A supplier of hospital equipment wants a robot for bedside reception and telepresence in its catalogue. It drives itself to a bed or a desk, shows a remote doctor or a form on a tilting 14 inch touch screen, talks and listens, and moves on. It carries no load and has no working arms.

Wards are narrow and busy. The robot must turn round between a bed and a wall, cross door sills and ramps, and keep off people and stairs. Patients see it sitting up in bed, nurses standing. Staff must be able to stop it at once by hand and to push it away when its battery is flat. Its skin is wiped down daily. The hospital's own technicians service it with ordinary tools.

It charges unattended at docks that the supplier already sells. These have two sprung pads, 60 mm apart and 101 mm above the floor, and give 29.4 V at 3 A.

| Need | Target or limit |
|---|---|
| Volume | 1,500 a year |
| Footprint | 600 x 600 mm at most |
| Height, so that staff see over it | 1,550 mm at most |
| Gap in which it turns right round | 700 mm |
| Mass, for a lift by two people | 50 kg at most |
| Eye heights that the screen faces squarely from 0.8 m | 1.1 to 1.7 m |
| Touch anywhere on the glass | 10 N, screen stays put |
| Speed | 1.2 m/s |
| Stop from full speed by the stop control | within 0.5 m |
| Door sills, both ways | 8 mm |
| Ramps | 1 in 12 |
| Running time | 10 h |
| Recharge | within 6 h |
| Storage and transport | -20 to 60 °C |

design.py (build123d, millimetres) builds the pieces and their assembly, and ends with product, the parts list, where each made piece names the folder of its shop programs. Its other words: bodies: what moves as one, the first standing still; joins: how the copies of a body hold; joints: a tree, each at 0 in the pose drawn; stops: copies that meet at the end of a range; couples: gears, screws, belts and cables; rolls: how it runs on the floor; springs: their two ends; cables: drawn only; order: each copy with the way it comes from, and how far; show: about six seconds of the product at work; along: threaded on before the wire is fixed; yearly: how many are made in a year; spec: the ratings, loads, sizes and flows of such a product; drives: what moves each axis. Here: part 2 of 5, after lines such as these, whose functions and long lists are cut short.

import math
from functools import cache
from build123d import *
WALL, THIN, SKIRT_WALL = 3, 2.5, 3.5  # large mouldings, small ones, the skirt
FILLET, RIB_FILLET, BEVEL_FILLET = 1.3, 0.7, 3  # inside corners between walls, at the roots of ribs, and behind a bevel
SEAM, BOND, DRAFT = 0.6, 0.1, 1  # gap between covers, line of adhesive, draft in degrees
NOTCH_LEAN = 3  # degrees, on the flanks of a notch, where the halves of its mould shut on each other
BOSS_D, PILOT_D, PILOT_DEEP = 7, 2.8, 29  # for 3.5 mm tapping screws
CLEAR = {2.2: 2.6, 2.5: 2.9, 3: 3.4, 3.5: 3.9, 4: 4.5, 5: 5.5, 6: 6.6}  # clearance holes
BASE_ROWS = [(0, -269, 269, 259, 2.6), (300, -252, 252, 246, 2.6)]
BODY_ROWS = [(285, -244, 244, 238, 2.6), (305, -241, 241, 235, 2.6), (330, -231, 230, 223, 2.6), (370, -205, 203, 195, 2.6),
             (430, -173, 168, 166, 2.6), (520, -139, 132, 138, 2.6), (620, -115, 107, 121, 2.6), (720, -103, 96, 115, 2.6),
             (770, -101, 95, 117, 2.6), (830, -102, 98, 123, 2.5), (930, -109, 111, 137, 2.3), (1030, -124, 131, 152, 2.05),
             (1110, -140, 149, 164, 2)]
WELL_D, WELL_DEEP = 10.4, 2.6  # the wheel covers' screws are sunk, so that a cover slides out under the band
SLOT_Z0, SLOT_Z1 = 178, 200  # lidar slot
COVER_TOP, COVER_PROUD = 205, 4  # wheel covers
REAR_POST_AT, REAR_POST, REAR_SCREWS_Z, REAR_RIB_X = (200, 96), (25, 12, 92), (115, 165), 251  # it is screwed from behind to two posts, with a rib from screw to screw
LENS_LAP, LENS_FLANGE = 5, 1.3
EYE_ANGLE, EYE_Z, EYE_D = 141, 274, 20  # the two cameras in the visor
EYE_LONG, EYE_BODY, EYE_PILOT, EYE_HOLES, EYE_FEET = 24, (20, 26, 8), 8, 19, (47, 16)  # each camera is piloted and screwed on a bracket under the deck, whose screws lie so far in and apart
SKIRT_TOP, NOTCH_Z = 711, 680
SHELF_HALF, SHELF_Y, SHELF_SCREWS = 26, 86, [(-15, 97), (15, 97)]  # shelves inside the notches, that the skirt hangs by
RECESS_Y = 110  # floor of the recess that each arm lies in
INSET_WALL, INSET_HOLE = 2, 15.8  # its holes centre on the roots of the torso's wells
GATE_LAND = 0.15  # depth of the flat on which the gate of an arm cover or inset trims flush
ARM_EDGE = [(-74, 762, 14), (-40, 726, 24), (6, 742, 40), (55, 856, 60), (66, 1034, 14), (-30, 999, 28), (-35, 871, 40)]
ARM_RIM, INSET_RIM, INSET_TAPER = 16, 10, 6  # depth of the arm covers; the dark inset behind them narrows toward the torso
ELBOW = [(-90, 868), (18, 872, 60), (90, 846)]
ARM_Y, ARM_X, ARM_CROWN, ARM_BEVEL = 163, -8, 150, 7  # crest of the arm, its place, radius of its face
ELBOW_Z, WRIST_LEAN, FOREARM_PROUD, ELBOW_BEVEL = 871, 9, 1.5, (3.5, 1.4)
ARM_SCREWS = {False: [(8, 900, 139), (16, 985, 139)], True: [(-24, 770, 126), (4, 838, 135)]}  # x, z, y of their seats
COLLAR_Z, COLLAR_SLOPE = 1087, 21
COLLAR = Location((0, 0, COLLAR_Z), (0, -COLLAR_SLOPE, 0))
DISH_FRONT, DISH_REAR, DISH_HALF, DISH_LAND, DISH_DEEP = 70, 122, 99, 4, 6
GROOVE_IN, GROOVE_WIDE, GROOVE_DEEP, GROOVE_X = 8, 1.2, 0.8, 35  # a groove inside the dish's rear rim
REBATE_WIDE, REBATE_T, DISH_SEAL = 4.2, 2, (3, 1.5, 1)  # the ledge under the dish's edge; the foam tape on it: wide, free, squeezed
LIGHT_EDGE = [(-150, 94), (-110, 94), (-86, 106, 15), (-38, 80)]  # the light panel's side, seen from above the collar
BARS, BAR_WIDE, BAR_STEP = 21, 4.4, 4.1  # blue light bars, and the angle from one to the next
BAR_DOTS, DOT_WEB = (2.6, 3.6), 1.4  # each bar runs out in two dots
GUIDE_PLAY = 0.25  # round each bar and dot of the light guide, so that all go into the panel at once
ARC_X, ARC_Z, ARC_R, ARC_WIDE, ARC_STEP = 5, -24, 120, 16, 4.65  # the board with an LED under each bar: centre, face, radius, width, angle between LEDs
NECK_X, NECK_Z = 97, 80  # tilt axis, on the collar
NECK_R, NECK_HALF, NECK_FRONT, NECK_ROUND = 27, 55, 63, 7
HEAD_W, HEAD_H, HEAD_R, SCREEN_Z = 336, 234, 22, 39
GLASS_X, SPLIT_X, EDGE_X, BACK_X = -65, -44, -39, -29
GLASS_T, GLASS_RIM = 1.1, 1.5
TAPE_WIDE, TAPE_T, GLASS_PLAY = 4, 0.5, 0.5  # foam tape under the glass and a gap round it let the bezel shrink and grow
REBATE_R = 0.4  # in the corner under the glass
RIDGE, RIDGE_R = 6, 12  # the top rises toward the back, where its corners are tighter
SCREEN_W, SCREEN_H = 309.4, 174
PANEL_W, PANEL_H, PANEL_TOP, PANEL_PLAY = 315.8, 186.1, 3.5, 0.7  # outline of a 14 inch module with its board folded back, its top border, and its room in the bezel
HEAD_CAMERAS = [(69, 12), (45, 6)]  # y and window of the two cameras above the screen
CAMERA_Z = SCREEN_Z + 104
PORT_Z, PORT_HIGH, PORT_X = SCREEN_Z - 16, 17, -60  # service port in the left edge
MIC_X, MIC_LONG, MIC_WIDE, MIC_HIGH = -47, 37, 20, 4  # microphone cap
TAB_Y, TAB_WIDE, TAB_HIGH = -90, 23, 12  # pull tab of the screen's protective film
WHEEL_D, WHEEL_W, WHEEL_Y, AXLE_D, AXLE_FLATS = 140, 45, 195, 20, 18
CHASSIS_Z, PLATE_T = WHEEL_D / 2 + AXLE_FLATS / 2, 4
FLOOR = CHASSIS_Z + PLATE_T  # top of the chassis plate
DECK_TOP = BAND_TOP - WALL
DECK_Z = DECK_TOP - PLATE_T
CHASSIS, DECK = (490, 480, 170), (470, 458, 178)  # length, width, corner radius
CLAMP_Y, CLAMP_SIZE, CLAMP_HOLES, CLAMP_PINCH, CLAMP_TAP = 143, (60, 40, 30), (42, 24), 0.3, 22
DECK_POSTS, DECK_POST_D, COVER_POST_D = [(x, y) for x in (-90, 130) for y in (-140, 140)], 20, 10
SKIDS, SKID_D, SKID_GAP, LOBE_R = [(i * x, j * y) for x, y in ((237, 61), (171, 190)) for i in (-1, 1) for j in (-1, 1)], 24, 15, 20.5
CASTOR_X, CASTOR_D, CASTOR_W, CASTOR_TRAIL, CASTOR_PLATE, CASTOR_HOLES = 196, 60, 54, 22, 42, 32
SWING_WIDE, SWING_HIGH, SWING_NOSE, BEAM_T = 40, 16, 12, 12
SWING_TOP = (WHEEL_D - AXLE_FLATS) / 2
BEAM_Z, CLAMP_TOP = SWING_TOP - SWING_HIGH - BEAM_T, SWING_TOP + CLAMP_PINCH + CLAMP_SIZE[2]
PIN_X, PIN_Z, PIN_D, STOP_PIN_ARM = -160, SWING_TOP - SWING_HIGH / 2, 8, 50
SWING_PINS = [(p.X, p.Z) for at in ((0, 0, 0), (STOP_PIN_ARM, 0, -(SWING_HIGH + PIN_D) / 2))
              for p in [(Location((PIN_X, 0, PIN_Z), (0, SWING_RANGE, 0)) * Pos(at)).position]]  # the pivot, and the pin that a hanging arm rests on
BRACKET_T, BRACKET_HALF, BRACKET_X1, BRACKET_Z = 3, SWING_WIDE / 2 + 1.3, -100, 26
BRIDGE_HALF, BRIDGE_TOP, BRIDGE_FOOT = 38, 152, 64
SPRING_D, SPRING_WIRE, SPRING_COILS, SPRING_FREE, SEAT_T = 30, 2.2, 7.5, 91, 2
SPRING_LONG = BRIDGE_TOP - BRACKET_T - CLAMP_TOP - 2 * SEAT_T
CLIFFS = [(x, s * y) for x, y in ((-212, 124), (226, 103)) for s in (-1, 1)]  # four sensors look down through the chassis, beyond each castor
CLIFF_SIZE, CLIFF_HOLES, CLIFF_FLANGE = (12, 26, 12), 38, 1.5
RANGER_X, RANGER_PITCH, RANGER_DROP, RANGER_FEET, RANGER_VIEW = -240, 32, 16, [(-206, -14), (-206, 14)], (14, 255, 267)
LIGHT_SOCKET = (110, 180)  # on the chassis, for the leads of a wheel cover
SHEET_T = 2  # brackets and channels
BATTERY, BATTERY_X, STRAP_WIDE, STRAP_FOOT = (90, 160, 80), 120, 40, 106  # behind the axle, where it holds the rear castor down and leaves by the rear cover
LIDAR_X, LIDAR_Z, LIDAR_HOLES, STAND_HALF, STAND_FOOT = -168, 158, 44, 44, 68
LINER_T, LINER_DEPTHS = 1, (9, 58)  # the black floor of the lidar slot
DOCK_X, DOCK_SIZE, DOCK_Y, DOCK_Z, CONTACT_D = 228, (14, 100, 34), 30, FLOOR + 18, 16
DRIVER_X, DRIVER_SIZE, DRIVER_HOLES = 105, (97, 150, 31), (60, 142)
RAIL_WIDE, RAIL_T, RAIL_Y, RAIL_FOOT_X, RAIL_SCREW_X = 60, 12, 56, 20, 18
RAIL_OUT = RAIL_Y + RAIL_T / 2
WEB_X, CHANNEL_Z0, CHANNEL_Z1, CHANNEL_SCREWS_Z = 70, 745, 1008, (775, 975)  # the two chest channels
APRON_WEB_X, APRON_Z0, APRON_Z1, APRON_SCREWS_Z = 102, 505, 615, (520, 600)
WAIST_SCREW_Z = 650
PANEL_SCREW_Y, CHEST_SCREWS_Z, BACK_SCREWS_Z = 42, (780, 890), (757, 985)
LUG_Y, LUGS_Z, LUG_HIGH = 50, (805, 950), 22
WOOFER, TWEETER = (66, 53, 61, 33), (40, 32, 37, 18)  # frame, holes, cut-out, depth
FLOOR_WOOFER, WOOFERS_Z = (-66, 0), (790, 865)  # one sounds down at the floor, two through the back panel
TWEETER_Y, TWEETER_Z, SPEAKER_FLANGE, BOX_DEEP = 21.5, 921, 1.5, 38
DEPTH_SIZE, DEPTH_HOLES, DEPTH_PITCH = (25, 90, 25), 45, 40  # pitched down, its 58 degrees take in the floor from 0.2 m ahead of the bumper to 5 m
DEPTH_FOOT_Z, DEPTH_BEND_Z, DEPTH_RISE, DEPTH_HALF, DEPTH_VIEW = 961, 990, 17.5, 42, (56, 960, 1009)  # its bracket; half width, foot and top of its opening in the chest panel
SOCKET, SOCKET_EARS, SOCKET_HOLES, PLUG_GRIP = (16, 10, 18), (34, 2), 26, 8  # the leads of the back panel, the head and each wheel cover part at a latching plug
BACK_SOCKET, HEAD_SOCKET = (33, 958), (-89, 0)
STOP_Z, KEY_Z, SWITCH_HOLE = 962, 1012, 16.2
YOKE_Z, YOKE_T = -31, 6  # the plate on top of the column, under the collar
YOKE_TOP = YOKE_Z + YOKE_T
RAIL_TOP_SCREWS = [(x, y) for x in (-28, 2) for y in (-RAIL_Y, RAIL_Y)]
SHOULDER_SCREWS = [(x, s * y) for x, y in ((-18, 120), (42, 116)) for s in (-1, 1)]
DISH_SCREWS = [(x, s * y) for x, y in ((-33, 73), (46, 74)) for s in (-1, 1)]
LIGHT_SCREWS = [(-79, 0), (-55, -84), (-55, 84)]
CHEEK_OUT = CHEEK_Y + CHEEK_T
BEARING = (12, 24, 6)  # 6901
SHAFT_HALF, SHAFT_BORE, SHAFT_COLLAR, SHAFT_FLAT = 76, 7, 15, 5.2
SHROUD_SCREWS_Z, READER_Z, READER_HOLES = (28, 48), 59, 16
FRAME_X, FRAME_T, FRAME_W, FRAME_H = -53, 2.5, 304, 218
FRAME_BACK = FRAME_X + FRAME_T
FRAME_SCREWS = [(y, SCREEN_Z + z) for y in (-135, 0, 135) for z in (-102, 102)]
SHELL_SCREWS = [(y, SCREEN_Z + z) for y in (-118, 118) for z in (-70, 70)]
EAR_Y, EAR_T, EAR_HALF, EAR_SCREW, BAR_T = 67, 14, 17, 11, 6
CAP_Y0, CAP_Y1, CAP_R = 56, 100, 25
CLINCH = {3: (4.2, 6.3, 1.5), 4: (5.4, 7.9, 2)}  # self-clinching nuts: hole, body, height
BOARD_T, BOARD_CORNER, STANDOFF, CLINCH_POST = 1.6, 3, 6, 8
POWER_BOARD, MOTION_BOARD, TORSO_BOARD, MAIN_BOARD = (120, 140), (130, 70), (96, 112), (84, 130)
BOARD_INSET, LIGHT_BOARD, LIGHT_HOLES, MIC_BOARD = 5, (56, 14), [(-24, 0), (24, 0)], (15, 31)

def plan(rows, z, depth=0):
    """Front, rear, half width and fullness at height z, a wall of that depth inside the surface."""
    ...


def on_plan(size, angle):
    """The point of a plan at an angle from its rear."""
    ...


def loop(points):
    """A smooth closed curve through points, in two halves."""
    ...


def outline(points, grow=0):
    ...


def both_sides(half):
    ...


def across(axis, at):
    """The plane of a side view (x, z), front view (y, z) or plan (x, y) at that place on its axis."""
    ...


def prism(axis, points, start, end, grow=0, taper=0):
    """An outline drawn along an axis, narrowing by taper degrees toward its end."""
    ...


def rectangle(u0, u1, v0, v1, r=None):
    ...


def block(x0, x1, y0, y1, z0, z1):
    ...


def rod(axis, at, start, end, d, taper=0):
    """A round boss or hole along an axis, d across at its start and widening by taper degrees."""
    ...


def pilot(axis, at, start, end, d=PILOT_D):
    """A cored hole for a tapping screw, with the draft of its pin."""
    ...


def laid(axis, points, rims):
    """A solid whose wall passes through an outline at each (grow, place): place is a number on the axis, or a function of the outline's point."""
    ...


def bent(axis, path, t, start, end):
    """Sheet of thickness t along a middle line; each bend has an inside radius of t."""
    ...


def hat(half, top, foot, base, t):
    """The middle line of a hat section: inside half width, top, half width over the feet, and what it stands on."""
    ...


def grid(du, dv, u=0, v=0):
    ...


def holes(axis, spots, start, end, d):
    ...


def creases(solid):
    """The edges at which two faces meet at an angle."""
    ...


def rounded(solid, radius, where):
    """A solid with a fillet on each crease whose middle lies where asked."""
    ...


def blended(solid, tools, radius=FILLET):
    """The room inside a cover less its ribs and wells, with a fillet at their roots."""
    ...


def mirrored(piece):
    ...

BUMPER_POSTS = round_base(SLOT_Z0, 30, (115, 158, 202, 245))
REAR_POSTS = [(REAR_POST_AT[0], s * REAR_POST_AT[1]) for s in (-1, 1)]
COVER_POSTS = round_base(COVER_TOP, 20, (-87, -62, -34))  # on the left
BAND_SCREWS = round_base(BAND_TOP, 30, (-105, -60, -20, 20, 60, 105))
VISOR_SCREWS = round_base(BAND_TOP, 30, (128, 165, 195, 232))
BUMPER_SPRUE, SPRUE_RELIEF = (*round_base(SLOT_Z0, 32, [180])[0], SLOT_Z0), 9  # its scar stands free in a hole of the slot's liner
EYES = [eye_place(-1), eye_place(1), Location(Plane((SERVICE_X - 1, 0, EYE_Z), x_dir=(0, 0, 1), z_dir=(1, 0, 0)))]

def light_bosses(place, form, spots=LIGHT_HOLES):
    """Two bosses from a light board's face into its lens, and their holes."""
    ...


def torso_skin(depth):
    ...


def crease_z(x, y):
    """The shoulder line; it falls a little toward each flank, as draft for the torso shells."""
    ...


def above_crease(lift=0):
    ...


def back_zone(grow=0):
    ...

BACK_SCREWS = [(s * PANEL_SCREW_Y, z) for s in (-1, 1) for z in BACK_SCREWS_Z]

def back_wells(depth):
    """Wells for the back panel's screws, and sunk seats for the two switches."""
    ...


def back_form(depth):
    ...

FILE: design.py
@cache
def make_back_panel():
    with BuildPart() as panel:
        add(back_form(0))
        add(back_zone(-SEAM), mode=Mode.INTERSECT)
        add([above_crease(-SEAM), block(0, 200, -100, 100, 600, SKIRT_TOP + SEAM)], mode=Mode.SUBTRACT)
        add(blended(torso_skin(WALL), back_wells(WALL)), mode=Mode.SUBTRACT)
        add([rod("x", at, 60, 90, CLEAR[4]) for at in BACK_SCREWS] + [rod("x", (0, z), 90, 150, SWITCH_HOLE) for z in (STOP_Z, KEY_Z)], mode=Mode.SUBTRACT)
        add([prism("x", rectangle(-31, 31, z - 2, z + 2, 1.9), 80, 130) for z in range(770, 932, 8)], mode=Mode.SUBTRACT)  # sound and air slots
    return panel.part


def arm_face(fore, x, z, depth=0):
    """y of the crowned face of the left upper arm or forearm."""
    lean = math.tan(math.radians(WRIST_LEAN)) * (z - ELBOW_Z) + FOREARM_PROUD if fore else 0
    return ARM_CROWN - math.sqrt((ARM_CROWN - depth) ** 2 - (x - ARM_X) ** 2) - ARM_Y - lean


def crown(fore, depth):
    """The cylinder that an arm cover's face lies on."""
    crest = Location((ARM_X, -ARM_Y - FOREARM_PROUD * fore, ELBOW_Z), (WRIST_LEAN * fore, 0, 0))
    return crest * Solid.make_cylinder(ARM_CROWN - depth, 500, Plane((0, ARM_CROWN, -250), x_dir=(0, 1, 0), z_dir=(0, 0, 1)))


@cache
def arm_form(fore, depth):
    """The arm's outline with its bevel, crowned as the upper arm or the forearm is. Its flanks have more draft inside than out."""
    face = lambda below: lambda x, z: arm_face(fore, x, z, depth) + below
    bevel_top = -depth * 0.6 - ARM_BEVEL - 2
    return laid("y", ARM_EDGE, [(1.5, depth - 95), (-depth, face(ARM_BEVEL - depth * 0.4)), (bevel_top, face(-2)), (bevel_top - 1, -230)]) & crown(fore, depth)


def arm_zone(fore, grow=0):
    """Either side of the elbow seam; the forearm's edge is bevelled there."""
    end = 650 if fore else 1100
    edge = [*ELBOW, (ELBOW[-1][0], end), (ELBOW[0][0], end)]
    if not fore:
        return prism("y", edge, -90, -240, grow + SEAM / 2, 0.6)
    (wide, deep), face = ELBOW_BEVEL, lambda below: lambda x, z: arm_face(True, x, z) + below
    return laid("y", edge, [(grow + SEAM / 2, -90), (grow - 0.5, face(deep)), (grow - 0.5 - 2 * wide, face(-deep)), (grow - 1 - 2 * wide, -240)])


def gate_land(solid, way):
    """What comes off the crest at the top (1) or bottom (-1) of a piece."""
    box = solid.bounding_box()
    crest = box.max.Z if way > 0 else box.min.Z
    return block(box.min.X, box.max.X, box.min.Y, box.max.Y, crest - GATE_LAND, crest + GATE_LAND)


def arm_room(fore):
    return rounded(arm_form(fore, THIN), BEVEL_FILLET, lambda p: p.Y < -RECESS_Y)


def arm(fore):
    seats = ARM_SCREWS[fore]
    bosses = [rod("y", (x, z), -y, -200, BOSS_D, 0.6) for x, z, y in seats]
    with BuildPart() as part:
        add(arm_form(fore, 0) & arm_zone(fore))
        add(crown(fore, ARM_RIM).cut(*bosses), mode=Mode.SUBTRACT)
        add(arm_room(fore).cut(*bosses), mode=Mode.SUBTRACT)
        add([pilot("y", (x, z), 1 - y, arm_face(fore, x, z, THIN + 0.5)) for x, z, y in seats], mode=Mode.SUBTRACT)
        add(gate_land(part.part, -1 if fore else 1), mode=Mode.SUBTRACT)
    return part.part


def inset_form(depth):
    spread = (ARM_Y - INSET_RIM - RECESS_Y) * math.tan(math.radians(INSET_TAPER))
    with BuildPart() as tub:
        add(prism("y", ARM_EDGE, -RECESS_Y - BOND - depth, -175, -THIN - 0.8 - spread - depth * 0.9, -INSET_TAPER))
        fillet(tub.faces().sort_by(Axis.Y)[-1].edges(), FILLET + INSET_WALL - depth)
    return tub.part


def inset_rim(grow=0):
    return crown(False, INSET_RIM - grow) & crown(True, INSET_RIM - grow)


@cache
def make_left_arm_inset():
    with BuildPart() as inset:  # a tub between torso and arm covers, located by the torso's four wells
        add(inset_form(0) & inset_rim())
        add(inset_form(INSET_WALL), mode=Mode.SUBTRACT)
        add(gate_land(inset.part, -1), mode=Mode.SUBTRACT)
        add([rod("y", (x, z), -100, -120, INSET_HOLE) for seats in ARM_SCREWS.values() for x, z, y in seats], mode=Mode.SUBTRACT)
    return inset.part


def make_right_arm_inset():
    return mirrored(make_left_arm_inset())


@cache
def make_left_upper_arm():
    return arm(False)


@cache
def make_left_forearm():
    return arm(True)


def make_right_upper_arm():
    return mirrored(make_left_upper_arm())


def make_right_forearm():
    return mirrored(make_left_forearm())


# ================================================================ shoulder, dish and neck, on the collar
def on_rim(angle, grow=0):
    """A point of the dish's egg-shaped outline."""
    c, s = math.cos(math.radians(angle)), math.sin(math.radians(angle))
    long = (DISH_REAR + DISH_FRONT) / 2 + grow
    x, y = on_plan((-long, long, DISH_HALF + grow, 2.5), angle)
    return Vector(x + (DISH_REAR - DISH_FRONT) / 2, y * (1 - 0.08 * c) / 1.005, 0)


@cache
def on_crease(angle):
    z = 1060
    for _ in range(8):
        x, y = on_plan(plan(BODY_ROWS, z), angle)
        z = crease_z(x, y) + 2.5
    return (COLLAR.inverse() * Pos(x, y, z)).position


def dish_prism(grow, z0, z1):
    return Solid.extrude(Face(loop([on_rim(a, grow) + Vector(0, 0, z0) for a in range(0, 360, 10)])), (0, 0, z1 - z0))


@cache
def shoulder_form(depth):
    """The bevel from the shoulder line up to the dish."""
    foot, crease, rim, up = [], [], [], Vector(0, 0, 1)
    for a in range(0, 360, 10):
        low, high = on_crease(a), on_rim(a, DISH_LAND)
        inward = Vector(high.X - low.X, high.Y - low.Y, 0)
        slope, inward = math.atan2(-low.Z, inward.length), inward.normalized()
        crease.append(low + inward * depth - up * depth * math.tan(math.pi / 4 - slope / 2))
        foot.append(Vector(low.X, low.Y, -80) + inward * (depth - 1.2))
        rim.append(high + inward * depth * math.tan(slope / 2) - up * depth)
    return Solid.make_loft([loop(foot), loop(crease), loop(rim)], ruled=True)


def light_zone(grow=0):
    return prism("z", [*LIGHT_EDGE, *[(p[0], -p[1], *p[2:]) for p in reversed(LIGHT_EDGE)]], -90, 10, grow)


def yoke_bosses(spots):
    return [rod("z", at, YOKE_TOP, 5, BOSS_D, 0.6) for at in spots]


def yoke_pilots(spots, form):
    """Each is cored up to the wall of that form."""
    return [pilot("z", at, YOKE_TOP - 1, (rod("z", at, YOKE_TOP, 5, PILOT_D) & form).bounding_box().max.Z - 0.7) for at in spots]


@cache
def shoulder_shell():
    return (shoulder_form(0) & COLLAR.inverse() * above_crease()).cut(dish_prism(0, -20, 5))


def neck_slot(grow=0, taper=0):
    return prism("z", rectangle(NECK_FRONT + 4, 160, -NECK_HALF + 5, NECK_HALF - 5, 6), -10, 5, grow, taper)


REBATE_Z = -THIN - DISH_SEAL[2]


@cache
def dish_rebate():
    ledge = dish_prism(REBATE_T, REBATE_Z - REBATE_T, -THIN / 2)
    return ledge.cut(dish_prism(0, REBATE_Z, 5), dish_prism(-REBATE_WIDE, -20, 5), neck_slot())


@cache
def make_shoulder():
    with BuildPart() as shoulder:
        add(shoulder_shell())
        add(shoulder_form(THIN), mode=Mode.SUBTRACT)
        add(dish_rebate())
        add(light_zone(SEAM / 2), mode=Mode.SUBTRACT)
        add([boss & shoulder_form(THIN / 2) for boss in yoke_bosses(SHOULDER_SCREWS)])
        add(yoke_pilots(SHOULDER_SCREWS, shoulder_form(THIN)), mode=Mode.SUBTRACT)
    return shoulder.part


def on_slope(angle, share):
    """A place on the light panel: 0 at the dish, 1 at the shoulder line."""
    p = on_rim(angle, DISH_LAND) * (1 - share) + on_crease(angle) * share
    return p.X, p.Y


def bars(grow=0):
    """The light bars: a crescent round the front, each bar pointing at the dish."""
    out = []
    for k in range(BARS):
        turn = (k - (BARS - 1) / 2) * BAR_STEP
        wing = (abs(turn) / (BARS * BAR_STEP / 2)) ** 2
        a, b = Vector(on_slope(180 + turn, 0.44 - 0.2 * wing)), Vector(on_slope(180 + turn, 0.82 - 0.26 * wing * wing))
        place, end = Location(Plane(a, x_dir=b - a, z_dir=(0, 0, 1))), (b - a).length
        for d in BAR_DOTS:
            out.append(place * rod("z", (end - d / 2, 0), -30, 5, d + 2 * grow))
            end -= d + DOT_WEB
        out.append(place * prism("z", rectangle(0, end, -BAR_WIDE / 2, BAR_WIDE / 2, 1.2), -30, 5, grow))
    return out


def on_arc(steps, r=ARC_R):
    """A place on the chest's light board, so many LEDs from its middle."""
    return -r * math.cos(math.radians(steps * ARC_STEP)), r * math.sin(math.radians(steps * ARC_STEP))


CHEST_LIGHT, ARC_HOLES, ARC_PLUG, ARC_END = Location((ARC_X, 0, ARC_Z)), [on_arc(-5.5), on_arc(5.5)], on_arc(-7.5), BARS / 2 + 0.2


@cache
def make_light_panel():
    with BuildPart() as panel:
        add(shoulder_shell())
        add(shoulder_form(THIN), mode=Mode.SUBTRACT)
        add(dish_rebate())
        add(light_zone(-SEAM / 2), mode=Mode.INTERSECT)
        add([boss & shoulder_form(THIN / 2) for boss in yoke_bosses(LIGHT_SCREWS)])
        add(yoke_pilots(LIGHT_SCREWS, shoulder_form(THIN)), mode=Mode.SUBTRACT)
        add(bars(), mode=Mode.SUBTRACT)
    return panel.part


def guide_zone():
    turns = [(k / 6) * (BARS * BAR_STEP / 2 + 1.5) for k in range(-6, 7)]
    inner = [on_slope(180 + t, 0.34 - 0.18 * (t / turns[-1]) ** 2) for t in turns]
    outer = [on_slope(180 + t, 0.89 - 0.18 * (t / turns[-1]) ** 4) for t in turns]
    edges = [Edge.make_spline([Vector(*p, -40) for p in row]) for row in (inner, outer)]
    return Solid.extrude(Face(Wire([*edges, Edge.make_line(edges[0] @ 0, edges[1] @ 0), Edge.make_line(edges[0] @ 1, edges[1] @ 1)])), (0, 0, 42))


@cache
def make_light_guide():
    bosses, pilots = light_bosses(CHEST_LIGHT, shoulder_form(THIN + BOND + LENS_FLANGE / 2), ARC_HOLES)
    with BuildPart() as guide:
        add(shoulder_form(0.2) & guide_zone())
        add(block(-150, 0, -120, 120, -35, 4).cut(*bars(-GUIDE_PLAY)).cut(shoulder_form(THIN + BOND)), mode=Mode.SUBTRACT)
        add(shoulder_form(THIN + BOND + LENS_FLANGE), mode=Mode.SUBTRACT)
        add(bosses)
        add(pilots, mode=Mode.SUBTRACT)
    return guide.part


def dish_form(depth):
    """A flat top with a shallow bowl ahead of the neck."""
    ellipse = lambda share, z: Wire(Edge.make_ellipse(63 * share, 90 * share, Plane((-3, 0, z - depth))))
    bowl = Solid.make_loft([ellipse(s, DISH_DEEP * (s * s - 1)) for s in (0.08, 0.35, 0.6, 0.85, 1.1)])
    return block(-150, 170, -140, 140, -60, -depth).cut(bowl)


@cache
def make_dish():
    with BuildPart() as dish:
        add(dish_form(0))
        add(dish_prism(-SEAM, -40, 5), mode=Mode.INTERSECT)
        add(dish_form(THIN).cut(*yoke_bosses(DISH_SCREWS)), mode=Mode.SUBTRACT)
        add(yoke_pilots(DISH_SCREWS, dish_form(THIN)), mode=Mode.SUBTRACT)
        add(neck_slot(), mode=Mode.SUBTRACT)  # the neck drive passes through
        groove = dish_prism(-GROOVE_IN, -GROOVE_DEEP, 1).cut(dish_prism(-GROOVE_IN - GROOVE_WIDE, -2, 2))
        add(groove & block(GROOVE_X, 160, -120, 120, -2, 2), mode=Mode.SUBTRACT)
    return dish.part


@cache
def make_dish_seal():
    wide, free, squeezed = DISH_SEAL
    with BuildPart() as seal:  # stuck under the dish's edge, and squeezed by a third on the ledge
        add(dish_prism(-SEAM - 0.2, -THIN - free, -THIN))
        add([dish_prism(-SEAM - 0.2 - wide, -10, 0), neck_slot(0.5)], mode=Mode.SUBTRACT)
    return seal.part


@cache
def neck_form(depth, draft=DRAFT):
    """The left half of the neck: round about the tilt axis, and spreading toward the dish."""
    r = NECK_R - depth + (NECK_HALF - NECK_ROUND) * math.tan(math.radians(draft - DRAFT))
    with BuildPart() as neck:
        with BuildSketch(Plane.XZ):
            with BuildLine():
                top = CenterArc((NECK_X, NECK_Z), r, 0, 175)
                Polyline(top @ 1, (NECK_FRONT + NECK_R - r - 1, -12), (NECK_X + r, -12), top @ 0)
            make_face()
        extrude(amount=NECK_HALF - depth, taper=draft)
        side = neck.faces().sort_by(Axis.Y)[0]
        fillet([e for e in side.edges() if e.center().Z > -5], NECK_ROUND - depth)
        wells = [rod("y", (NECK_X, z), depth - CHEEK_OUT - THIN, -80, 6.5 + 2 * depth, 0.6) for z in SHROUD_SCREWS_Z]
        add(wells, mode=Mode.SUBTRACT)
    return neck.part


@cache
def make_left_neck_shroud():
    with BuildPart() as shroud:
        add(neck_form(0))
        add([block(0, 200, -80, 10, -20, SEAM), block(0, 200, -SEAM / 3, 10, -20, 120)], mode=Mode.SUBTRACT)
        add(neck_form(THIN), mode=Mode.SUBTRACT)
        add([rod("y", (NECK_X, NECK_Z), -40, -70, BEARING[0] + 2), *(rod("y", (NECK_X, z), -20, -40, CLEAR[3]) for z in SHROUD_SCREWS_Z)], mode=Mode.SUBTRACT)
    return shroud.part


def make_right_neck_shroud():
    return mirrored(make_left_neck_shroud())


# ================================================================ head covers, about the tilt axis
HEAD_TOP = SCREEN_Z + HEAD_H / 2
FACE_X = GLASS_X + GLASS_T + TAPE_T  # the face that the glass is bonded to


def head_edge(x, corner=None):
    """The head's outline at x: it spreads with the bezel's draft, and its top rises to the ridge."""
    share = (x - GLASS_X) / (SPLIT_X - GLASS_X)
    half, low, top = HEAD_W / 2 + 0.4 * share, HEAD_TOP - HEAD_H - 0.4 * share, HEAD_TOP + RIDGE * share
    upper = corner or HEAD_R + (RIDGE_R - HEAD_R) * share
    return [(-half, low, corner or HEAD_R), (half, low, corner or HEAD_R), (half, top, upper), (-half, top, upper)]


SCREEN_TOP = SCREEN_Z + SCREEN_H / 2
SCREEN_EDGE = rectangle(-SCREEN_W / 2, SCREEN_W / 2, SCREEN_TOP - SCREEN_H, SCREEN_TOP)
PANEL_EDGE = rectangle(-PANEL_W / 2, PANEL_W / 2, SCREEN_TOP + PANEL_TOP - PANEL_H, SCREEN_TOP + PANEL_TOP)


def bezel_form(depth):
    ends = (FACE_X + depth if depth else GLASS_X, SPLIT_X + depth)
    return Solid.make_loft([(across("x", x) * outline(head_edge(x), -depth)).outer_wire() for x in ends], ruled=True)


def bezel_room():
    with BuildPart() as room:
        add(bezel_form(THIN))
        fillet(room.faces().sort_by(Axis.X)[0].edges(), FILLET)
        add([rod("x", at, FRAME_X, GLASS_X, BOSS_D, DRAFT) for at in FRAME_SCREWS], mode=Mode.SUBTRACT)
    return room.part


def notch(floor, mouth, wide, middle=0):
    """The outline of a notch, so wide at its floor."""
    half, spread = wide / 2, abs(mouth - floor) * math.tan(math.radians(NOTCH_LEAN))
    return [(floor, middle - half), (mouth, middle - half - spread), (mouth, middle + half + spread), (floor, middle + half)]


def bezel_notches(grow=0):
    """For the service port's cover and the microphone lead."""
    return [prism("y", notch(PORT_X, -30, PORT_HIGH, PORT_Z), -200, -160, grow),
            prism("z", notch(SPLIT_X - 3, -30, 6), HEAD_TOP - 5, HEAD_TOP + 40, grow)]


@cache
def make_bezel():
    with BuildPart() as bezel:
        add(bezel_form(0))
        add(prism("x", head_edge(GLASS_X), GLASS_X - 1, FACE_X, -GLASS_RIM), mode=Mode.SUBTRACT)
        fillet(bezel.faces().filter_by(Plane.YZ).sort_by(Axis.X)[1].edges(), REBATE_R)
        add(bezel_room(), mode=Mode.SUBTRACT)
        add([pilot("x", at, FRAME_X + 1, FACE_X + 1.8) for at in FRAME_SCREWS], mode=Mode.SUBTRACT)
        add(prism("x", PANEL_EDGE, GLASS_X - 1, -58, PANEL_PLAY), mode=Mode.SUBTRACT)
        add([rod("x", (y, CAMERA_Z), GLASS_X - 1, -58, d) for y, d in HEAD_CAMERAS], mode=Mode.SUBTRACT)
        add(bezel_notches(), mode=Mode.SUBTRACT)
    return bezel.part


@cache
def rear_shell_form(depth):
    rims = [(SPLIT_X - depth, -depth, None), (EDGE_X - depth * 0.8, -depth - 0.1, None), (BACK_X - depth, -26 - depth * 0.2, 44)]
    return Solid.make_loft([(across("x", x) * outline(head_edge(SPLIT_X, corner), grow)).outer_wire() for x, grow, corner in rims], ruled=True)


def shell_wells(depth, top=0):
    return [rod("x", at, FRAME_BACK + THIN - depth, top, 6.5 + 1.6 * depth, DRAFT) for at in SHELL_SCREWS]


@cache
def make_head_shell():
    with BuildPart() as shell:
        add(rear_shell_form(0))
        add(rear_shell_form(THIN), mode=Mode.SUBTRACT)
        add(shell_wells(THIN, BACK_X - 1))
        add(shell_wells(0), mode=Mode.SUBTRACT)
        add([rod("x", at, -55, -40, CLEAR[3]) for at in SHELL_SCREWS], mode=Mode.SUBTRACT)
        add([prism("x", rectangle(s * (CAP_Y0 + 3), s * (CAP_Y1 - 4), -EAR_HALF - 2, EAR_HALF + 2, 1.5), -36, -20) for s in (-1, 1)], mode=Mode.SUBTRACT)  # for the ears
        add([prism("x", rectangle(y - 1.5, y + 1.5, 78, 118, 1.4), -36, -20) for y in range(-48, 49, 8)], mode=Mode.SUBTRACT)  # vents
        add([prism("x", rectangle(s * y - 1.5, s * y + 1.5, -49, -30, 1.4), -36, -20) for y in range(64, 105, 8) for s in (-1, 1)], mode=Mode.SUBTRACT)  # their inlets
    return shell.part


@cache
def hinge_cap_form(depth):
    """The cover of a head ear, round about the tilt axis; y is measured from its middle."""
    half, r = (CAP_Y1 - CAP_Y0) / 2 - depth, CAP_R - depth
    with BuildPart() as cap:
        add(prism("y", [(BACK_X - depth, -r - 1), (r, -r + 0.1, r - 1), (r, r - 0.1, r - 1), (BACK_X - depth, r + 1)], -half - 1, half + 1))
        add(prism("z", [(BACK_X - 5, -half), (r + 2, 1 - half), (r + 2, half - 1), (BACK_X - 5, half)], -40, 40), mode=Mode.INTERSECT)
        fillet([e for e in creases(cap.part) if e.center().X > BACK_X + 1], FILLET + THIN - depth)
        add(rod("x", (EAR_Y - (CAP_Y0 + CAP_Y1) / 2, 0), SHAFT_FLAT + BAR_T + THIN - depth, 40, 6.5 + 2 * depth, DRAFT), mode=Mode.SUBTRACT)
    return cap.part


def shaft_notch(grow=0):
    return prism("y", [(x, z, 6.5) for x, z in notch(7, -40, 14)], -50, -16, grow)


@cache
def make_hinge_cap():
    with BuildPart() as cap:
        add(hinge_cap_form(0))
        add(hinge_cap_form(THIN), mode=Mode.SUBTRACT)
        add([shaft_notch(), rod("x", (EAR_Y - (CAP_Y0 + CAP_Y1) / 2, 0), 5, 15, CLEAR[3])], mode=Mode.SUBTRACT)
    return cap.part


MIC_TOP = HEAD_TOP + RIDGE + MIC_HIGH
MICS = [(MIC_X + 5 * math.cos(math.radians(a)), 11 * math.sin(math.radians(a))) for a in range(30, 390, 60)]


def mic_cap_form(depth):
    return prism("z", rectangle(MIC_X - MIC_WIDE / 2, MIC_X + MIC_WIDE / 2, -MIC_LONG / 2, MIC_LONG / 2, 9), MIC_TOP - depth, HEAD_TOP - 2, -depth - 0.3, -2)


def under_ridge(grow=0):
    return prism("y", [(GLASS_X, HEAD_TOP), (SPLIT_X, HEAD_TOP + RIDGE), (-10, HEAD_TOP + RIDGE), (-10, 100), (GLASS_X, 100)], -60, 60, grow + BOND)


@cache
def make_mic_cap():
    with BuildPart() as cap:  # sits astride the ridge
        add(mic_cap_form(0))
        add([under_ridge(), mic_cap_form(1.5)], mode=Mode.SUBTRACT)
        add([rod("z", at, MIC_TOP - 3, MIC_TOP + 1, 1.5) for at in MICS], mode=Mode.SUBTRACT)
    return cap.part


@cache
def make_port_cover():
    with BuildPart() as cover:  # a soft plug, a little larger than its notch
        add(prism("z", notch(0, SPLIT_X - PORT_X - 0.2, PORT_HIGH), 0, THIN, 0.03))
    return cover.part


@cache
def make_film_tab():
    with BuildPart() as tab:
        add(prism("z", rectangle(-TAB_WIDE / 2, TAB_WIDE / 2, -6, TAB_HIGH, 2), 0, 0.3))
    return tab.part


# ================================================================ chassis and column
CLAMP_SCREWS = [at for s in (-1, 1) for at in grid(*CLAMP_HOLES, 0, s * CLAMP_Y)]
BRACKET_SCREWS = [at for s in (-1, 1) for at in grid(STOP_PIN_ARM, 20, PIN_X + STOP_PIN_ARM / 2, s * CLAMP_Y)]
BRIDGE_SCREWS = [at for s in (-1, 1) for at in grid(2 * BRIDGE_FOOT - 20, 22, 0, s * CLAMP_Y)]
CASTOR_SCREWS = [grid(CASTOR_HOLES, CASTOR_HOLES, s * CASTOR_X) for s in (-1, 1)]
CLIFF_SCREWS = [(x, y + s * CLIFF_HOLES / 2) for x, y in CLIFFS for s in (-1, 1)]
WHEEL_WINDOW = both_sides([(8, 84, 7), (8, CLAMP_Y - 25, 3), (36, CLAMP_Y - 25, 4), (36, WHEEL_Y - 27, 3), (76, WHEEL_Y - 27, 8), (76, WHEEL_Y + 27, 8)])  # lead, axle clamp, wheel
RIGHT_POSTS = [(x, -y) for x, y in COVER_POSTS]
STRAP_SCREWS = grid(20, 2 * STRAP_FOOT - 18, BATTERY_X)
STAND_SCREWS = grid(36, 2 * STAND_FOOT - 16, LIDAR_X)
DOCK_SCREWS, DOCK_PILOT = [(DOCK_X, -12), (DOCK_X, 12)], 15
RISER_HOLES, RISER_D = [(0, -25), (0, 25)], 36
REAR_FOOT_X, REAR_TAP = 7, 12
REAR_FEET = [(x + s * REAR_FOOT_X, y) for x, y in REAR_POSTS for s in (-1, 1)]
LIGHT_SOCKET_SCREWS = grid(SOCKET_HOLES, 2 * LIGHT_SOCKET[1], LIGHT_SOCKET[0])
EYE_RISE = DECK_Z - EYE_Z  # about a camera, x points up and z along its view

EYE_SCREWS, EYE_FOOT_SCREWS = [(0, s * EYE_HOLES / 2) for s in (-1, 1)], [(s * EYE_FEET[1] / 2, -EYE_FEET[0]) for s in (-1, 1)]
EYE_PATH = [(-EYE_BODY[0] / 2, -EYE_LONG - SHEET_T / 2), (EYE_RISE - SHEET_T / 2, -EYE_LONG - SHEET_T / 2), (EYE_RISE - SHEET_T / 2, -EYE_FEET[0] - 7)]
RANGER_BEND = Location((RANGER_X, 0, DECK_Z - SHEET_T / 2), (0, 90 - RANGER_PITCH, 0))  # x runs down the bracket's leg, and the sensor looks along -z
RANGER_SEAT = RANGER_BEND * Pos(RANGER_DROP, 0, -SHEET_T / 2)
RANGER_PATH = [(p.X, p.Z) for p in (Vector(RANGER_FEET[0][0] + 7, 0, RANGER_BEND.position.Z), RANGER_BEND.position, (RANGER_BEND * Pos(RANGER_DROP + 8, 0, 0)).position)]
SENSOR_SCREWS = [(0, s * CLIFF_HOLES / 2) for s in (-1, 1)]

# Boards: the place of the underside, with the parts along z.
POWER_PLACE = Location((-112, 0, DECK_TOP + STANDOFF))
MOTION_PLACE = Location((10, -128, DECK_TOP + STANDOFF))
TORSO_PLACE = Location(Plane((CLINCH_POST - WEB_X, 0, 835), x_dir=(0, 0, 1), z_dir=(1, 0, 0)))
MAIN_PLACE = Location(Plane((FRAME_X + CLINCH_POST, 0, 75), x_dir=(0, 0, 1), z_dir=(1, 0, 0)))  # on the head


def board_holes(size):
    return grid(size[0] - 2 * BOARD_INSET, size[1] - 2 * BOARD_INSET)


def standoff_holes(place, size, d=3):
    return [place * rod("z", at, -STANDOFF + 1, -STANDOFF - 6, d) for at in board_holes(size)]


def rounded_plate(size, z, t):
    with BuildPart() as plate:
        with BuildSketch(Plane.XY.offset(z)):
            RectangleRounded(*size)
        extrude(amount=t)
    return plate.part


@cache
def make_chassis():
    through = lambda spots, d: holes("z", spots, CHASSIS_Z - 1, FLOOR + 1, d)
    window = lambda edge: prism("z", edge, CHASSIS_Z - 1, FLOOR + 1)
    with BuildPart() as plate:
        with BuildSketch(Plane.XY.offset(CHASSIS_Z)) as blank:
            rim = RectangleRounded(*CHASSIS).face().outer_wire()
            with Locations(*SKIDS):
                Circle(LOBE_R)
            fillet([v for v in blank.vertices() if rim.distance_to(v) < 0.01 and min(math.dist((v.X, v.Y), at) for at in SKIDS) < LOBE_R + 0.01], 6)
        extrude(amount=PLATE_T)
        add([window([(x, s * y, r) for x, y, r in WHEEL_WINDOW]) for s in (-1, 1)], mode=Mode.SUBTRACT)
        add([window(rectangle(x - CLIFF_SIZE[0] / 2 - 1, x + CLIFF_SIZE[0] / 2 + 1, y - CLIFF_SIZE[1] / 2 - 0.5, y + CLIFF_SIZE[1] / 2 + 0.5, 1.5)) for x, y in CLIFFS], mode=Mode.SUBTRACT)
        add(through(DECK_POSTS + SKIDS, CLEAR[6]) + through(BUMPER_POSTS + COVER_POSTS + RIGHT_POSTS, CLEAR[4]) + through(DOCK_SCREWS, CLEAR[3.5]), mode=Mode.SUBTRACT)
        add(through(CASTOR_SCREWS[0] + CASTOR_SCREWS[1], CLEAR[4]) + through(REAR_FEET, CLEAR[5]), mode=Mode.SUBTRACT)
        add(window(rectangle(BATTERY_X - 38, BATTERY_X + 14, -66, 66, 16)), mode=Mode.SUBTRACT)  # the battery's tray covers it
        add(through([FLOOR_WOOFER], WOOFER[2]) + through(grid(WOOFER[1], WOOFER[1], *FLOOR_WOOFER), CLEAR[3]), mode=Mode.SUBTRACT)
        add(through(BRACKET_SCREWS + BRIDGE_SCREWS + STRAP_SCREWS + STAND_SCREWS, 4) + through(CLIFF_SCREWS + LIGHT_SOCKET_SCREWS, 3), mode=Mode.SUBTRACT)  # tapped
    return plate.part


@cache
def make_deck():
    through = lambda spots, d: holes("z", spots, DECK_Z - 1, DECK_TOP + 1, d)
    window = lambda *sizes: prism("z", rectangle(*sizes), DECK_Z - 1, DECK_TOP + 1)
    with BuildPart() as plate:
        add(rounded_plate(DECK, DECK_Z, PLATE_T))
        for s in (-1, 1):  # windows for leads and air
            add([window(-72, 100, s * 166, s * 204, 14), window(148, 196, s * 88, s * 148, 14), window(-36, 56, s * 104, s * 152, 14)], mode=Mode.SUBTRACT)
            add(prism("z", [(x, s * y, 12) for x, y in ((-194, 76), (-110, 76), (-110, 156), (-150, 156), (-194, 100))], DECK_Z - 1, DECK_TOP + 1), mode=Mode.SUBTRACT)
        add([window(-196, -104, -54, 54, 20), window(108, 192, -58, 58, 20)], mode=Mode.SUBTRACT)  # under the power board and the wheel driver
        add(through(RANGER_FEET, CLEAR[3]) + [eye * hole for eye in EYES for hole in holes("x", EYE_FOOT_SCREWS, EYE_RISE - 1, EYE_RISE + PLATE_T + 1, CLEAR[3])], mode=Mode.SUBTRACT)
        add(through(RISER_HOLES, RISER_D), mode=Mode.SUBTRACT)
        add(through(DECK_POSTS + grid(2 * RAIL_FOOT_X, 2 * RAIL_Y), CLEAR[6]), mode=Mode.SUBTRACT)
        add(through(BAND_SCREWS + VISOR_SCREWS + grid(*DRIVER_HOLES, DRIVER_X), 4), mode=Mode.SUBTRACT)  # tapped
        add(standoff_holes(POWER_PLACE, POWER_BOARD) + standoff_holes(MOTION_PLACE, MOTION_BOARD), mode=Mode.SUBTRACT)
    return plate.part


def post(d, length, thread, deep):
    with BuildPart() as part:
        Cylinder(d / 2, length, align=(Align.CENTER, Align.CENTER, Align.MIN))
        chamfer(part.edges().filter_by(GeomType.CIRCLE), 0.5)
        add([rod("z", (0, 0), 0, deep, thread), rod("z", (0, 0), length, length - deep, thread)], mode=Mode.SUBTRACT)  # tapped
    return part.part


DECK_POST = (DECK_POST_D, DECK_Z - FLOOR, 6, 16)  # diameter, length, thread and its depth
SHORT_POST = (COVER_POST_D, SLOT_Z0 - WALL - FLOOR, 4, 12)
LONG_POST = (COVER_POST_D, COVER_TOP - WELL_DEEP - WALL - FLOOR, 4, 12)


@cache
def make_deck_post():
    return post(*DECK_POST)


@cache
def make_short_post():
    return post(*SHORT_POST)


@cache
def make_long_post():
    return post(*LONG_POST)


@cache
def make_rear_post():
    long, wide, high = REAR_POST
    with BuildPart() as part:
        Box(long, wide, high, align=(Align.CENTER, Align.CENTER, Align.MIN))
        add(holes("z", [(s * REAR_FOOT_X, 0) for s in (-1, 1)], 0, REAR_TAP, 5), mode=Mode.SUBTRACT)  # all holes are tapped
        add(holes("x", [(0, z - FLOOR) for z in REAR_SCREWS_Z], long / 2, long / 2 - REAR_TAP, 4), mode=Mode.SUBTRACT)
    return part.part


@cache
def make_camera_bracket():
    half, leg = EYE_BODY[1] / 2 + 2, (1 - EYE_LONG, -EYE_LONG - SHEET_T - 1)
    with BuildPart() as bracket:
        add(bent("y", EYE_PATH, SHEET_T, -half, half))
        add([rod("z", (0, 0), *leg, EYE_PILOT), *holes("z", EYE_SCREWS, *leg, CLEAR[3])], mode=Mode.SUBTRACT)
        add(holes("x", EYE_FOOT_SCREWS, EYE_RISE + 1, EYE_RISE - SHEET_T - 1, CLINCH[3][0]), mode=Mode.SUBTRACT)
    return bracket.part


@cache
def make_ranger_bracket():
    half = CLIFF_HOLES / 2 + 6
    with BuildPart() as bracket:
        add(bent("y", RANGER_PATH, SHEET_T, -half, half))
        add([RANGER_SEAT * hole for hole in (rod("z", (0, 0), -1, 3, 7), *holes("z", SENSOR_SCREWS, -1, 3, CLINCH[3][0]))], mode=Mode.SUBTRACT)
        add(holes("z", RANGER_FEET, DECK_Z - 3, DECK_Z + 1, CLINCH[3][0]), mode=Mode.SUBTRACT)
    return bracket.part


SKID_LONG, SKID_WEB, SKID_BORE, SKID_NOSE = CHASSIS_Z - SKID_GAP, 11, 13, 3


@cache
def make_skid():
    with BuildPart() as skid:
        Cylinder(SKID_D / 2, SKID_LONG, align=(Align.CENTER, Align.CENTER, Align.MIN))
        chamfer(skid.edges().sort_by(Axis.Z)[0], SKID_NOSE)
        add([rod("z", (0, 0), 0, SKID_LONG - SKID_WEB, SKID_BORE), rod("z", (0, 0), 0, SKID_LONG, CLEAR[6])], mode=Mode.SUBTRACT)
    return skid.part


BUSH_D, SEAT_STUB, SEAT_HOLE = 10, 8, (8.2, 3.5)
AXLE_SLOT = (AXLE_D + 0.1, AXLE_FLATS - CLAMP_PINCH)  # wide, deep: the axle stands proud, and is pinched against the swing arm


@cache
def make_axle_clamp():
    long, wide, high = CLAMP_SIZE
    with BuildPart() as clamp:
        Box(long, wide, high, align=(Align.CENTER, Align.CENTER, Align.MAX))
        Box(AXLE_SLOT[0], wide, AXLE_SLOT[1], align=(Align.CENTER, Align.CENTER, Align.MAX), mode=Mode.SUBTRACT)
        chamfer(clamp.edges().filter_by(Axis.Y).group_by(Axis.Z)[-1].sort_by(Axis.X)[1:3], 0.5)
        add(holes("z", grid(*CLAMP_HOLES), 1, -CLAMP_TAP, 6), mode=Mode.SUBTRACT)  # tapped
        add(rod("z", (0, 0), -high, SEAT_HOLE[1] - high, SEAT_HOLE[0]), mode=Mode.SUBTRACT)  # for the spring seat
    return clamp.part


@cache
def make_swing_arm():
    with BuildPart() as swing:
        add(block(PIN_X - SWING_NOSE, CLAMP_SIZE[0] / 2, -SWING_WIDE / 2, SWING_WIDE / 2, SWING_TOP - SWING_HIGH, SWING_TOP))
        add([rod("y", (PIN_X, PIN_Z), -30, 30, BUSH_D), *holes("z", grid(*CLAMP_HOLES), BEAM_Z, FLOOR, CLEAR[6])], mode=Mode.SUBTRACT)
    return swing.part


BEAM_HALF = CLAMP_Y + SWING_WIDE / 2


@cache
def make_cross_beam():
    with BuildPart() as beam:  # makes the two arms rise together, so that the robot does not roll on its springs
        add(block(-CLAMP_SIZE[0] / 2, CLAMP_SIZE[0] / 2, -BEAM_HALF, BEAM_HALF, BEAM_Z, BEAM_Z + BEAM_T))
        add(holes("z", CLAMP_SCREWS, BEAM_Z, SWING_TOP, CLEAR[6]), mode=Mode.SUBTRACT)
    return beam.part


BRACKET_PATH = both_sides([(BRACKET_HALF + BRACKET_T / 2, BRACKET_Z), (BRACKET_HALF + BRACKET_T / 2, CHASSIS_Z - BRACKET_T / 2)])
BRIDGE_PATH = hat(BRIDGE_HALF, BRIDGE_TOP, BRIDGE_FOOT, FLOOR, BRACKET_T)


def about_arm(spots):
    return [(x, y - CLAMP_Y) for x, y in spots if y > 0]


@cache
def make_swing_bracket():
    with BuildPart() as bracket:
        add(bent("x", BRACKET_PATH, BRACKET_T, PIN_X - SWING_NOSE, BRACKET_X1))
        add(holes("y", SWING_PINS, -30, 30, PIN_D) + holes("z", about_arm(BRACKET_SCREWS), CHASSIS_Z - 4, FLOOR, CLEAR[4]), mode=Mode.SUBTRACT)
    return bracket.part


@cache
def make_spring_bridge():
    with BuildPart() as bridge:
        add(bent("y", BRIDGE_PATH, BRACKET_T, -SWING_WIDE / 2, SWING_WIDE / 2))
        add(holes("z", about_arm(BRIDGE_SCREWS), CHASSIS_Z, FLOOR + 4, CLEAR[4]) + [rod("z", (0, 0), BRIDGE_TOP - 4, BRIDGE_TOP + 1, SEAT_HOLE[0])], mode=Mode.SUBTRACT)
    return bridge.part


PIN_GRIP, PIN_HEAD, PIN_GROOVE, PIN_PLAY = 2 * (BRACKET_HALF + BRACKET_T) + 0.8, (12, 2.5), (6, 0.75), 0.05
PIN_LONG = PIN_GRIP + 4


@cache
def make_swing_pin():
    with BuildPart() as pin:
        add(rod("z", (0, 0), 0, -PIN_LONG, PIN_D - PIN_PLAY))
        chamfer(pin.edges().sort_by(Axis.Z)[0], 0.8)
        add(rod("z", (0, 0), 0, PIN_HEAD[1], PIN_HEAD[0]))
        with BuildSketch(Plane.XY.offset(-PIN_GRIP)):  # groove for a DIN 6799 clip, size 6
            Circle(PIN_D)
            Circle(PIN_GROOVE[0] / 2, mode=Mode.SUBTRACT)
        extrude(amount=-PIN_GROOVE[1], mode=Mode.SUBTRACT)
    return pin.part


SEAT_SPIGOT, SEAT_NOSE = (SPRING_D - 2 * SPRING_WIRE - 1, 5), (16, 20.6)  # the noses of two seats meet when the wheels are right up


@cache
def make_spring_seat():
    with BuildPart() as seat:
        add([rod("z", (0, 0), 0, SEAT_T, SPRING_D + 2), rod("z", (0, 0), SEAT_T, SEAT_T + SEAT_SPIGOT[1], SEAT_SPIGOT[0]), rod("z", (0, 0), 0, -BRACKET_T, SEAT_STUB)])
        add(rod("z", (0, 0), SEAT_T, SEAT_T + SEAT_NOSE[1], SEAT_NOSE[0]))
        chamfer(seat.edges().sort_by(Axis.Z)[-1], 0.5)
    return seat.part


@cache
def make_wheel_spring():
    with BuildPart() as spring:
        with BuildSketch():
            Circle(SPRING_D / 2)
            Circle(SPRING_D / 2 - SPRING_WIRE, mode=Mode.SUBTRACT)
        extrude(amount=SPRING_LONG)
    return spring.part


TRAY_TOP, PAD_T, PAD_FREE = FLOOR + SHEET_T, 3.4, 5
TRAY_HALF = BATTERY[0] / 2 + 0.7 + SHEET_T / 2
TRAY_PATH = [(BATTERY_X + s * TRAY_HALF, z) for s, z in ((-1, FLOOR + 22), (-1, FLOOR + SHEET_T / 2), (1, FLOOR + SHEET_T / 2), (1, FLOOR + 22))]
STRAP_PATH = hat(BATTERY[1] / 2 + 0.7, TRAY_TOP + BATTERY[2] + PAD_T + SHEET_T, STRAP_FOOT, TRAY_TOP, SHEET_T)
STAND_PATH = hat(STAND_HALF, LIDAR_Z, STAND_FOOT, FLOOR, SHEET_T)


@cache
def make_battery_tray():
    with BuildPart() as tray:
        add(bent("y", TRAY_PATH, SHEET_T, -STRAP_FOOT, STRAP_FOOT))
        add(holes("z", STRAP_SCREWS, FLOOR - 1, TRAY_TOP + 1, CLEAR[4]), mode=Mode.SUBTRACT)
    return tray.part


@cache
def make_battery_strap():
    with BuildPart() as strap:
        add(bent("x", STRAP_PATH, SHEET_T, BATTERY_X - STRAP_WIDE / 2, BATTERY_X + STRAP_WIDE / 2))
        add(holes("z", STRAP_SCREWS, FLOOR, TRAY_TOP + 4, CLEAR[4]), mode=Mode.SUBTRACT)
    return strap.part


@cache
def make_battery_pad():
    with BuildPart() as pad:  # squeezed a third between strap and pack
        add(rounded_plate((STRAP_WIDE - 4, BATTERY[1] - 20, 4), 0, PAD_FREE))
    return pad.part


@cache
def make_lidar_stand():
    with BuildPart() as stand:
        add(bent("x", STAND_PATH, SHEET_T, LIDAR_X - 30, LIDAR_X + 30))
        add(holes("z", STAND_SCREWS, FLOOR - 1, FLOOR + 4, CLEAR[4]) + holes("z", grid(LIDAR_HOLES, LIDAR_HOLES, LIDAR_X), LIDAR_Z - 4, LIDAR_Z + 1, CLEAR[3]), mode=Mode.SUBTRACT)
    return stand.part


@cache
def make_slot_liner():
    with BuildPart() as liner:
        with BuildSketch(Plane.XY.offset(SLOT_Z0)):
            with BuildLine():
                rims = [[on_plan(plan(BASE_ROWS, SLOT_Z0, depth), 180 + 9.5 * k) for k in range(-8, 9)] for depth in LINER_DEPTHS]
                for rim in rims:
                    for k in range(0, 16, 2):
                        ThreePointArc(*rim[k:k + 3])
                Line(rims[0][0], rims[1][0])
                Line(rims[0][-1], rims[1][-1])
            make_face()
            with Locations(*BUMPER_POSTS):
                Circle(CLEAR[4] / 2, mode=Mode.SUBTRACT)
            with Locations(BUMPER_SPRUE[:2]):
                Circle(SPRUE_RELIEF / 2, mode=Mode.SUBTRACT)
        extrude(amount=LINER_T, dir=(0, 0, 1))
    return liner.part


@cache
def make_contact_carrier():
    thick, wide, high = DOCK_SIZE
    with BuildPart() as carrier:
        add(block(DOCK_X - thick / 2, DOCK_X + thick / 2, -wide / 2, wide / 2, FLOOR, FLOOR + high))
        add(holes("x", [(-DOCK_Y, DOCK_Z), (DOCK_Y, DOCK_Z)], 200, 250, CLEAR[5]) + holes("z", DOCK_SCREWS, FLOOR, FLOOR + DOCK_PILOT, PILOT_D), mode=Mode.SUBTRACT)
    return carrier.part


CONTACT_LONG, CONTACT_STUD = 30, 22


@cache
def make_charging_contact():
    with BuildPart() as contact:
        add(rod("z", (0, 0), 0, CONTACT_LONG, CONTACT_D))
        chamfer(contact.edges().sort_by(Axis.Z)[-1], 1.5)
        add(rod("z", (0, 0), 0, -CONTACT_STUD, 5))  # M5
        chamfer(contact.edges().sort_by(Axis.Z)[0], 0.6)
    return contact.part


RAIL_SIDE_HOLES = [(s * RAIL_SCREW_X, z) for s in (-1, 1) for z in (*CHANNEL_SCREWS_Z, WAIST_SCREW_Z)] + [(-RAIL_SCREW_X, z) for z in APRON_SCREWS_Z]
RAIL_TAP = 18
RAIL_TOP = COLLAR_Z + YOKE_Z / math.cos(math.radians(COLLAR_SLOPE))


@cache
def make_rail():
    with BuildPart() as rail:
        add(block(-RAIL_WIDE / 2, RAIL_WIDE / 2, -RAIL_T / 2, RAIL_T / 2, DECK_TOP, COLLAR_Z))
        add(COLLAR * block(-100, 100, -50, 50, YOKE_Z, 60), mode=Mode.SUBTRACT)  # mitred to the collar
        add(holes("y", RAIL_SIDE_HOLES, -10, 10, 5), mode=Mode.SUBTRACT)  # all holes are tapped
        add(holes("z", [(-RAIL_FOOT_X, 0), (RAIL_FOOT_X, 0)], DECK_TOP, DECK_TOP + RAIL_TAP, 6), mode=Mode.SUBTRACT)
        add([COLLAR * rod("z", (x, 0), YOKE_Z + 1, YOKE_Z - RAIL_TAP, 6) for x, y in RAIL_TOP_SCREWS if y > 0], mode=Mode.SUBTRACT)
    return rail.part


def channel_path(web):
    """A channel whose flanges lie on the rails and whose web's outer face is at x = web."""
    end, y = math.copysign(1, web), RAIL_OUT + SHEET_T / 2
    return [(end * 4, -y), (web - end * SHEET_T / 2, -y), (web - end * SHEET_T / 2, y), (end * 4, y)]


def speaker_holes(y, z, speaker, d):
    frame, pitch, cut_out, deep = speaker
    return [rod("x", (y, z), WEB_X + 1, WEB_X - 3, cut_out), *holes("x", grid(pitch, pitch, y, z), WEB_X + 1, WEB_X - 3, d)]


def chest_channel(end):
    with BuildPart() as channel:
        add(bent("z", channel_path(end * WEB_X), SHEET_T, CHANNEL_Z0, CHANNEL_Z1))
        add(holes("y", [(end * RAIL_SCREW_X, z) for z in CHANNEL_SCREWS_Z], -70, 70, CLEAR[5]), mode=Mode.SUBTRACT)
        add([prism("y", rectangle(end * 20, end * 52, z, z + 72, 10), -70, 70) for z in (795, 883)], mode=Mode.SUBTRACT)
        add(holes("x", [(s * LUG_Y, z) for s in (-1, 1) for z in LUGS_Z], end * 60, end * 75, CLINCH[4][0]), mode=Mode.SUBTRACT)
    return channel.part


CHEST_SCREWS = [(s * PANEL_SCREW_Y, z) for s in (-1, 1) for z in CHEST_SCREWS_Z]
APRON_SCREWS = [(s * PANEL_SCREW_Y, z) for s in (-1, 1) for z in APRON_SCREWS_Z]
DEPTH_BEND = Location((-WEB_X - SHEET_T / 2, 0, DEPTH_BEND_Z), (0, -DEPTH_PITCH, 0))
DEPTH_PLACE = DEPTH_BEND * Pos(-SHEET_T / 2, 0, DEPTH_RISE)  # the middle of the camera's back
DEPTH_PATH = [(p.X, p.Z) for p in (Vector(DEPTH_BEND.position.X, 0, DEPTH_FOOT_Z), DEPTH_BEND.position, (DEPTH_BEND * Pos(0, 0, DEPTH_RISE + 12)).position)]
DEPTH_SCREWS, DEPTH_FEET = [(s * DEPTH_HOLES / 2, 0) for s in (-1, 1)], [(s * (DEPTH_HALF - 6), DEPTH_FOOT_Z + 7) for s in (-1, 1)]


def socket_screws(at):
    return [(at[0], at[1] + s * SOCKET_HOLES / 2) for s in (-1, 1)]


@cache
def make_front_channel():
    with BuildPart() as channel:
        add(chest_channel(-1))
        add(standoff_holes(TORSO_PLACE, TORSO_BOARD, CLINCH[3][0]), mode=Mode.SUBTRACT)
        add([prism("x", rectangle(-28, 28, z, z + 84, 10), -75, -60) for z in (772, 876)], mode=Mode.SUBTRACT)
        add(holes("x", CHEST_SCREWS, -75, -60, CLEAR[3.5]) + holes("x", DEPTH_FEET, -75, -60, CLINCH[3][0]), mode=Mode.SUBTRACT)
    return channel.part


@cache
def make_depth_bracket():
    with BuildPart() as bracket:
        add(bent("y", DEPTH_PATH, SHEET_T, -DEPTH_HALF, DEPTH_HALF))
        add([DEPTH_PLACE * hole for hole in (rod("x", (0, 0), -1, 3, 16), *holes("x", DEPTH_SCREWS, -1, 3, CLEAR[3]))], mode=Mode.SUBTRACT)
        add(holes("x", DEPTH_FEET, -75, -60, CLEAR[3]), mode=Mode.SUBTRACT)
    return bracket.part


@cache
def make_rear_channel():
    with BuildPart() as channel:
        add(chest_channel(1))
        add(holes("x", CHEST_SCREWS, 60, 75, 12), mode=Mode.SUBTRACT)  # the driver reaches the chest panel's screws through these
        add(holes("x", BACK_SCREWS, 60, 75, CLINCH[4][0]) + holes("x", socket_screws(BACK_SOCKET), 60, 75, CLINCH[3][0]), mode=Mode.SUBTRACT)
        for z in WOOFERS_Z:
            add(speaker_holes(0, z, WOOFER, CLEAR[3]), mode=Mode.SUBTRACT)
        for s in (-1, 1):
            add(speaker_holes(s * TWEETER_Y, TWEETER_Z, TWEETER, CLEAR[3]), mode=Mode.SUBTRACT)
        add(prism("x", rectangle(-24, 24, 948, 996, 10), 60, 75), mode=Mode.SUBTRACT)  # takes the loop of the back panel's leads
    return channel.part


@cache
def make_apron_bracket():
    web = -APRON_WEB_X
    with BuildPart() as bracket:
        add(bent("z", channel_path(web), SHEET_T, APRON_Z0, APRON_Z1))
        add(holes("y", [(-RAIL_SCREW_X, h) for h in APRON_SCREWS_Z], -70, 70, CLEAR[5]), mode=Mode.SUBTRACT)
        add(prism("y", rectangle(-84, -36, APRON_Z0 + 22, APRON_Z1 - 22, 10), -70, 70), mode=Mode.SUBTRACT)
        add([prism("x", rectangle(-30, 30, APRON_Z0 + 22, APRON_Z1 - 22, 10), web - 1, web + 3)] + holes("x", APRON_SCREWS, web - 1, web + 3, CLEAR[3.5]), mode=Mode.SUBTRACT)
    return bracket.part


WAIST_PATH = [(RAIL_OUT + SHEET_T / 2, WAIST_SCREW_Z - 12), (RAIL_OUT + SHEET_T / 2, NOTCH_Z - WALL - SHEET_T / 2), (107, NOTCH_Z - WALL - SHEET_T / 2)]


@cache
def make_waist_bracket():
    with BuildPart() as bracket:
        add(bent("x", WAIST_PATH, SHEET_T, -28, 28))
        add(holes("y", [(s * RAIL_SCREW_X, WAIST_SCREW_Z) for s in (-1, 1)], 55, 70, CLEAR[5]) + holes("z", SHELF_SCREWS, 670, 680, CLINCH[4][0]), mode=Mode.SUBTRACT)
    return bracket.part


def speaker_box_form(depth):
    with BuildPart() as cup:
        add(rod("z", (0, 0), BOX_DEEP - depth, -depth, WOOFER[2] + 2 * THIN - 1.2 - 2 * depth, DRAFT))
        fillet(cup.faces().sort_by(Axis.Z)[-1].edges(), FILLET + THIN - depth)
    return cup.part


@cache
def make_speaker_box():
    frame, pitch = WOOFER[:2]
    with BuildPart() as box:
        add([speaker_box_form(0), rounded_plate((frame + 4, frame + 4, 6), 0, THIN)])
        fillet(box.faces().filter_by(Plane.XY).sort_by(Axis.Z)[1].inner_wires()[0].edges(), FILLET)
        add([rod("z", at, 9, 0, 5.6, DRAFT) for at in grid(pitch, pitch)])
        add([speaker_box_form(THIN), rod("z", (0, 0), 30, BOX_DEEP + 1, 5), *(pilot("z", at, 10, -1, 2.4) for at in grid(pitch, pitch))], mode=Mode.SUBTRACT)
    return box.part
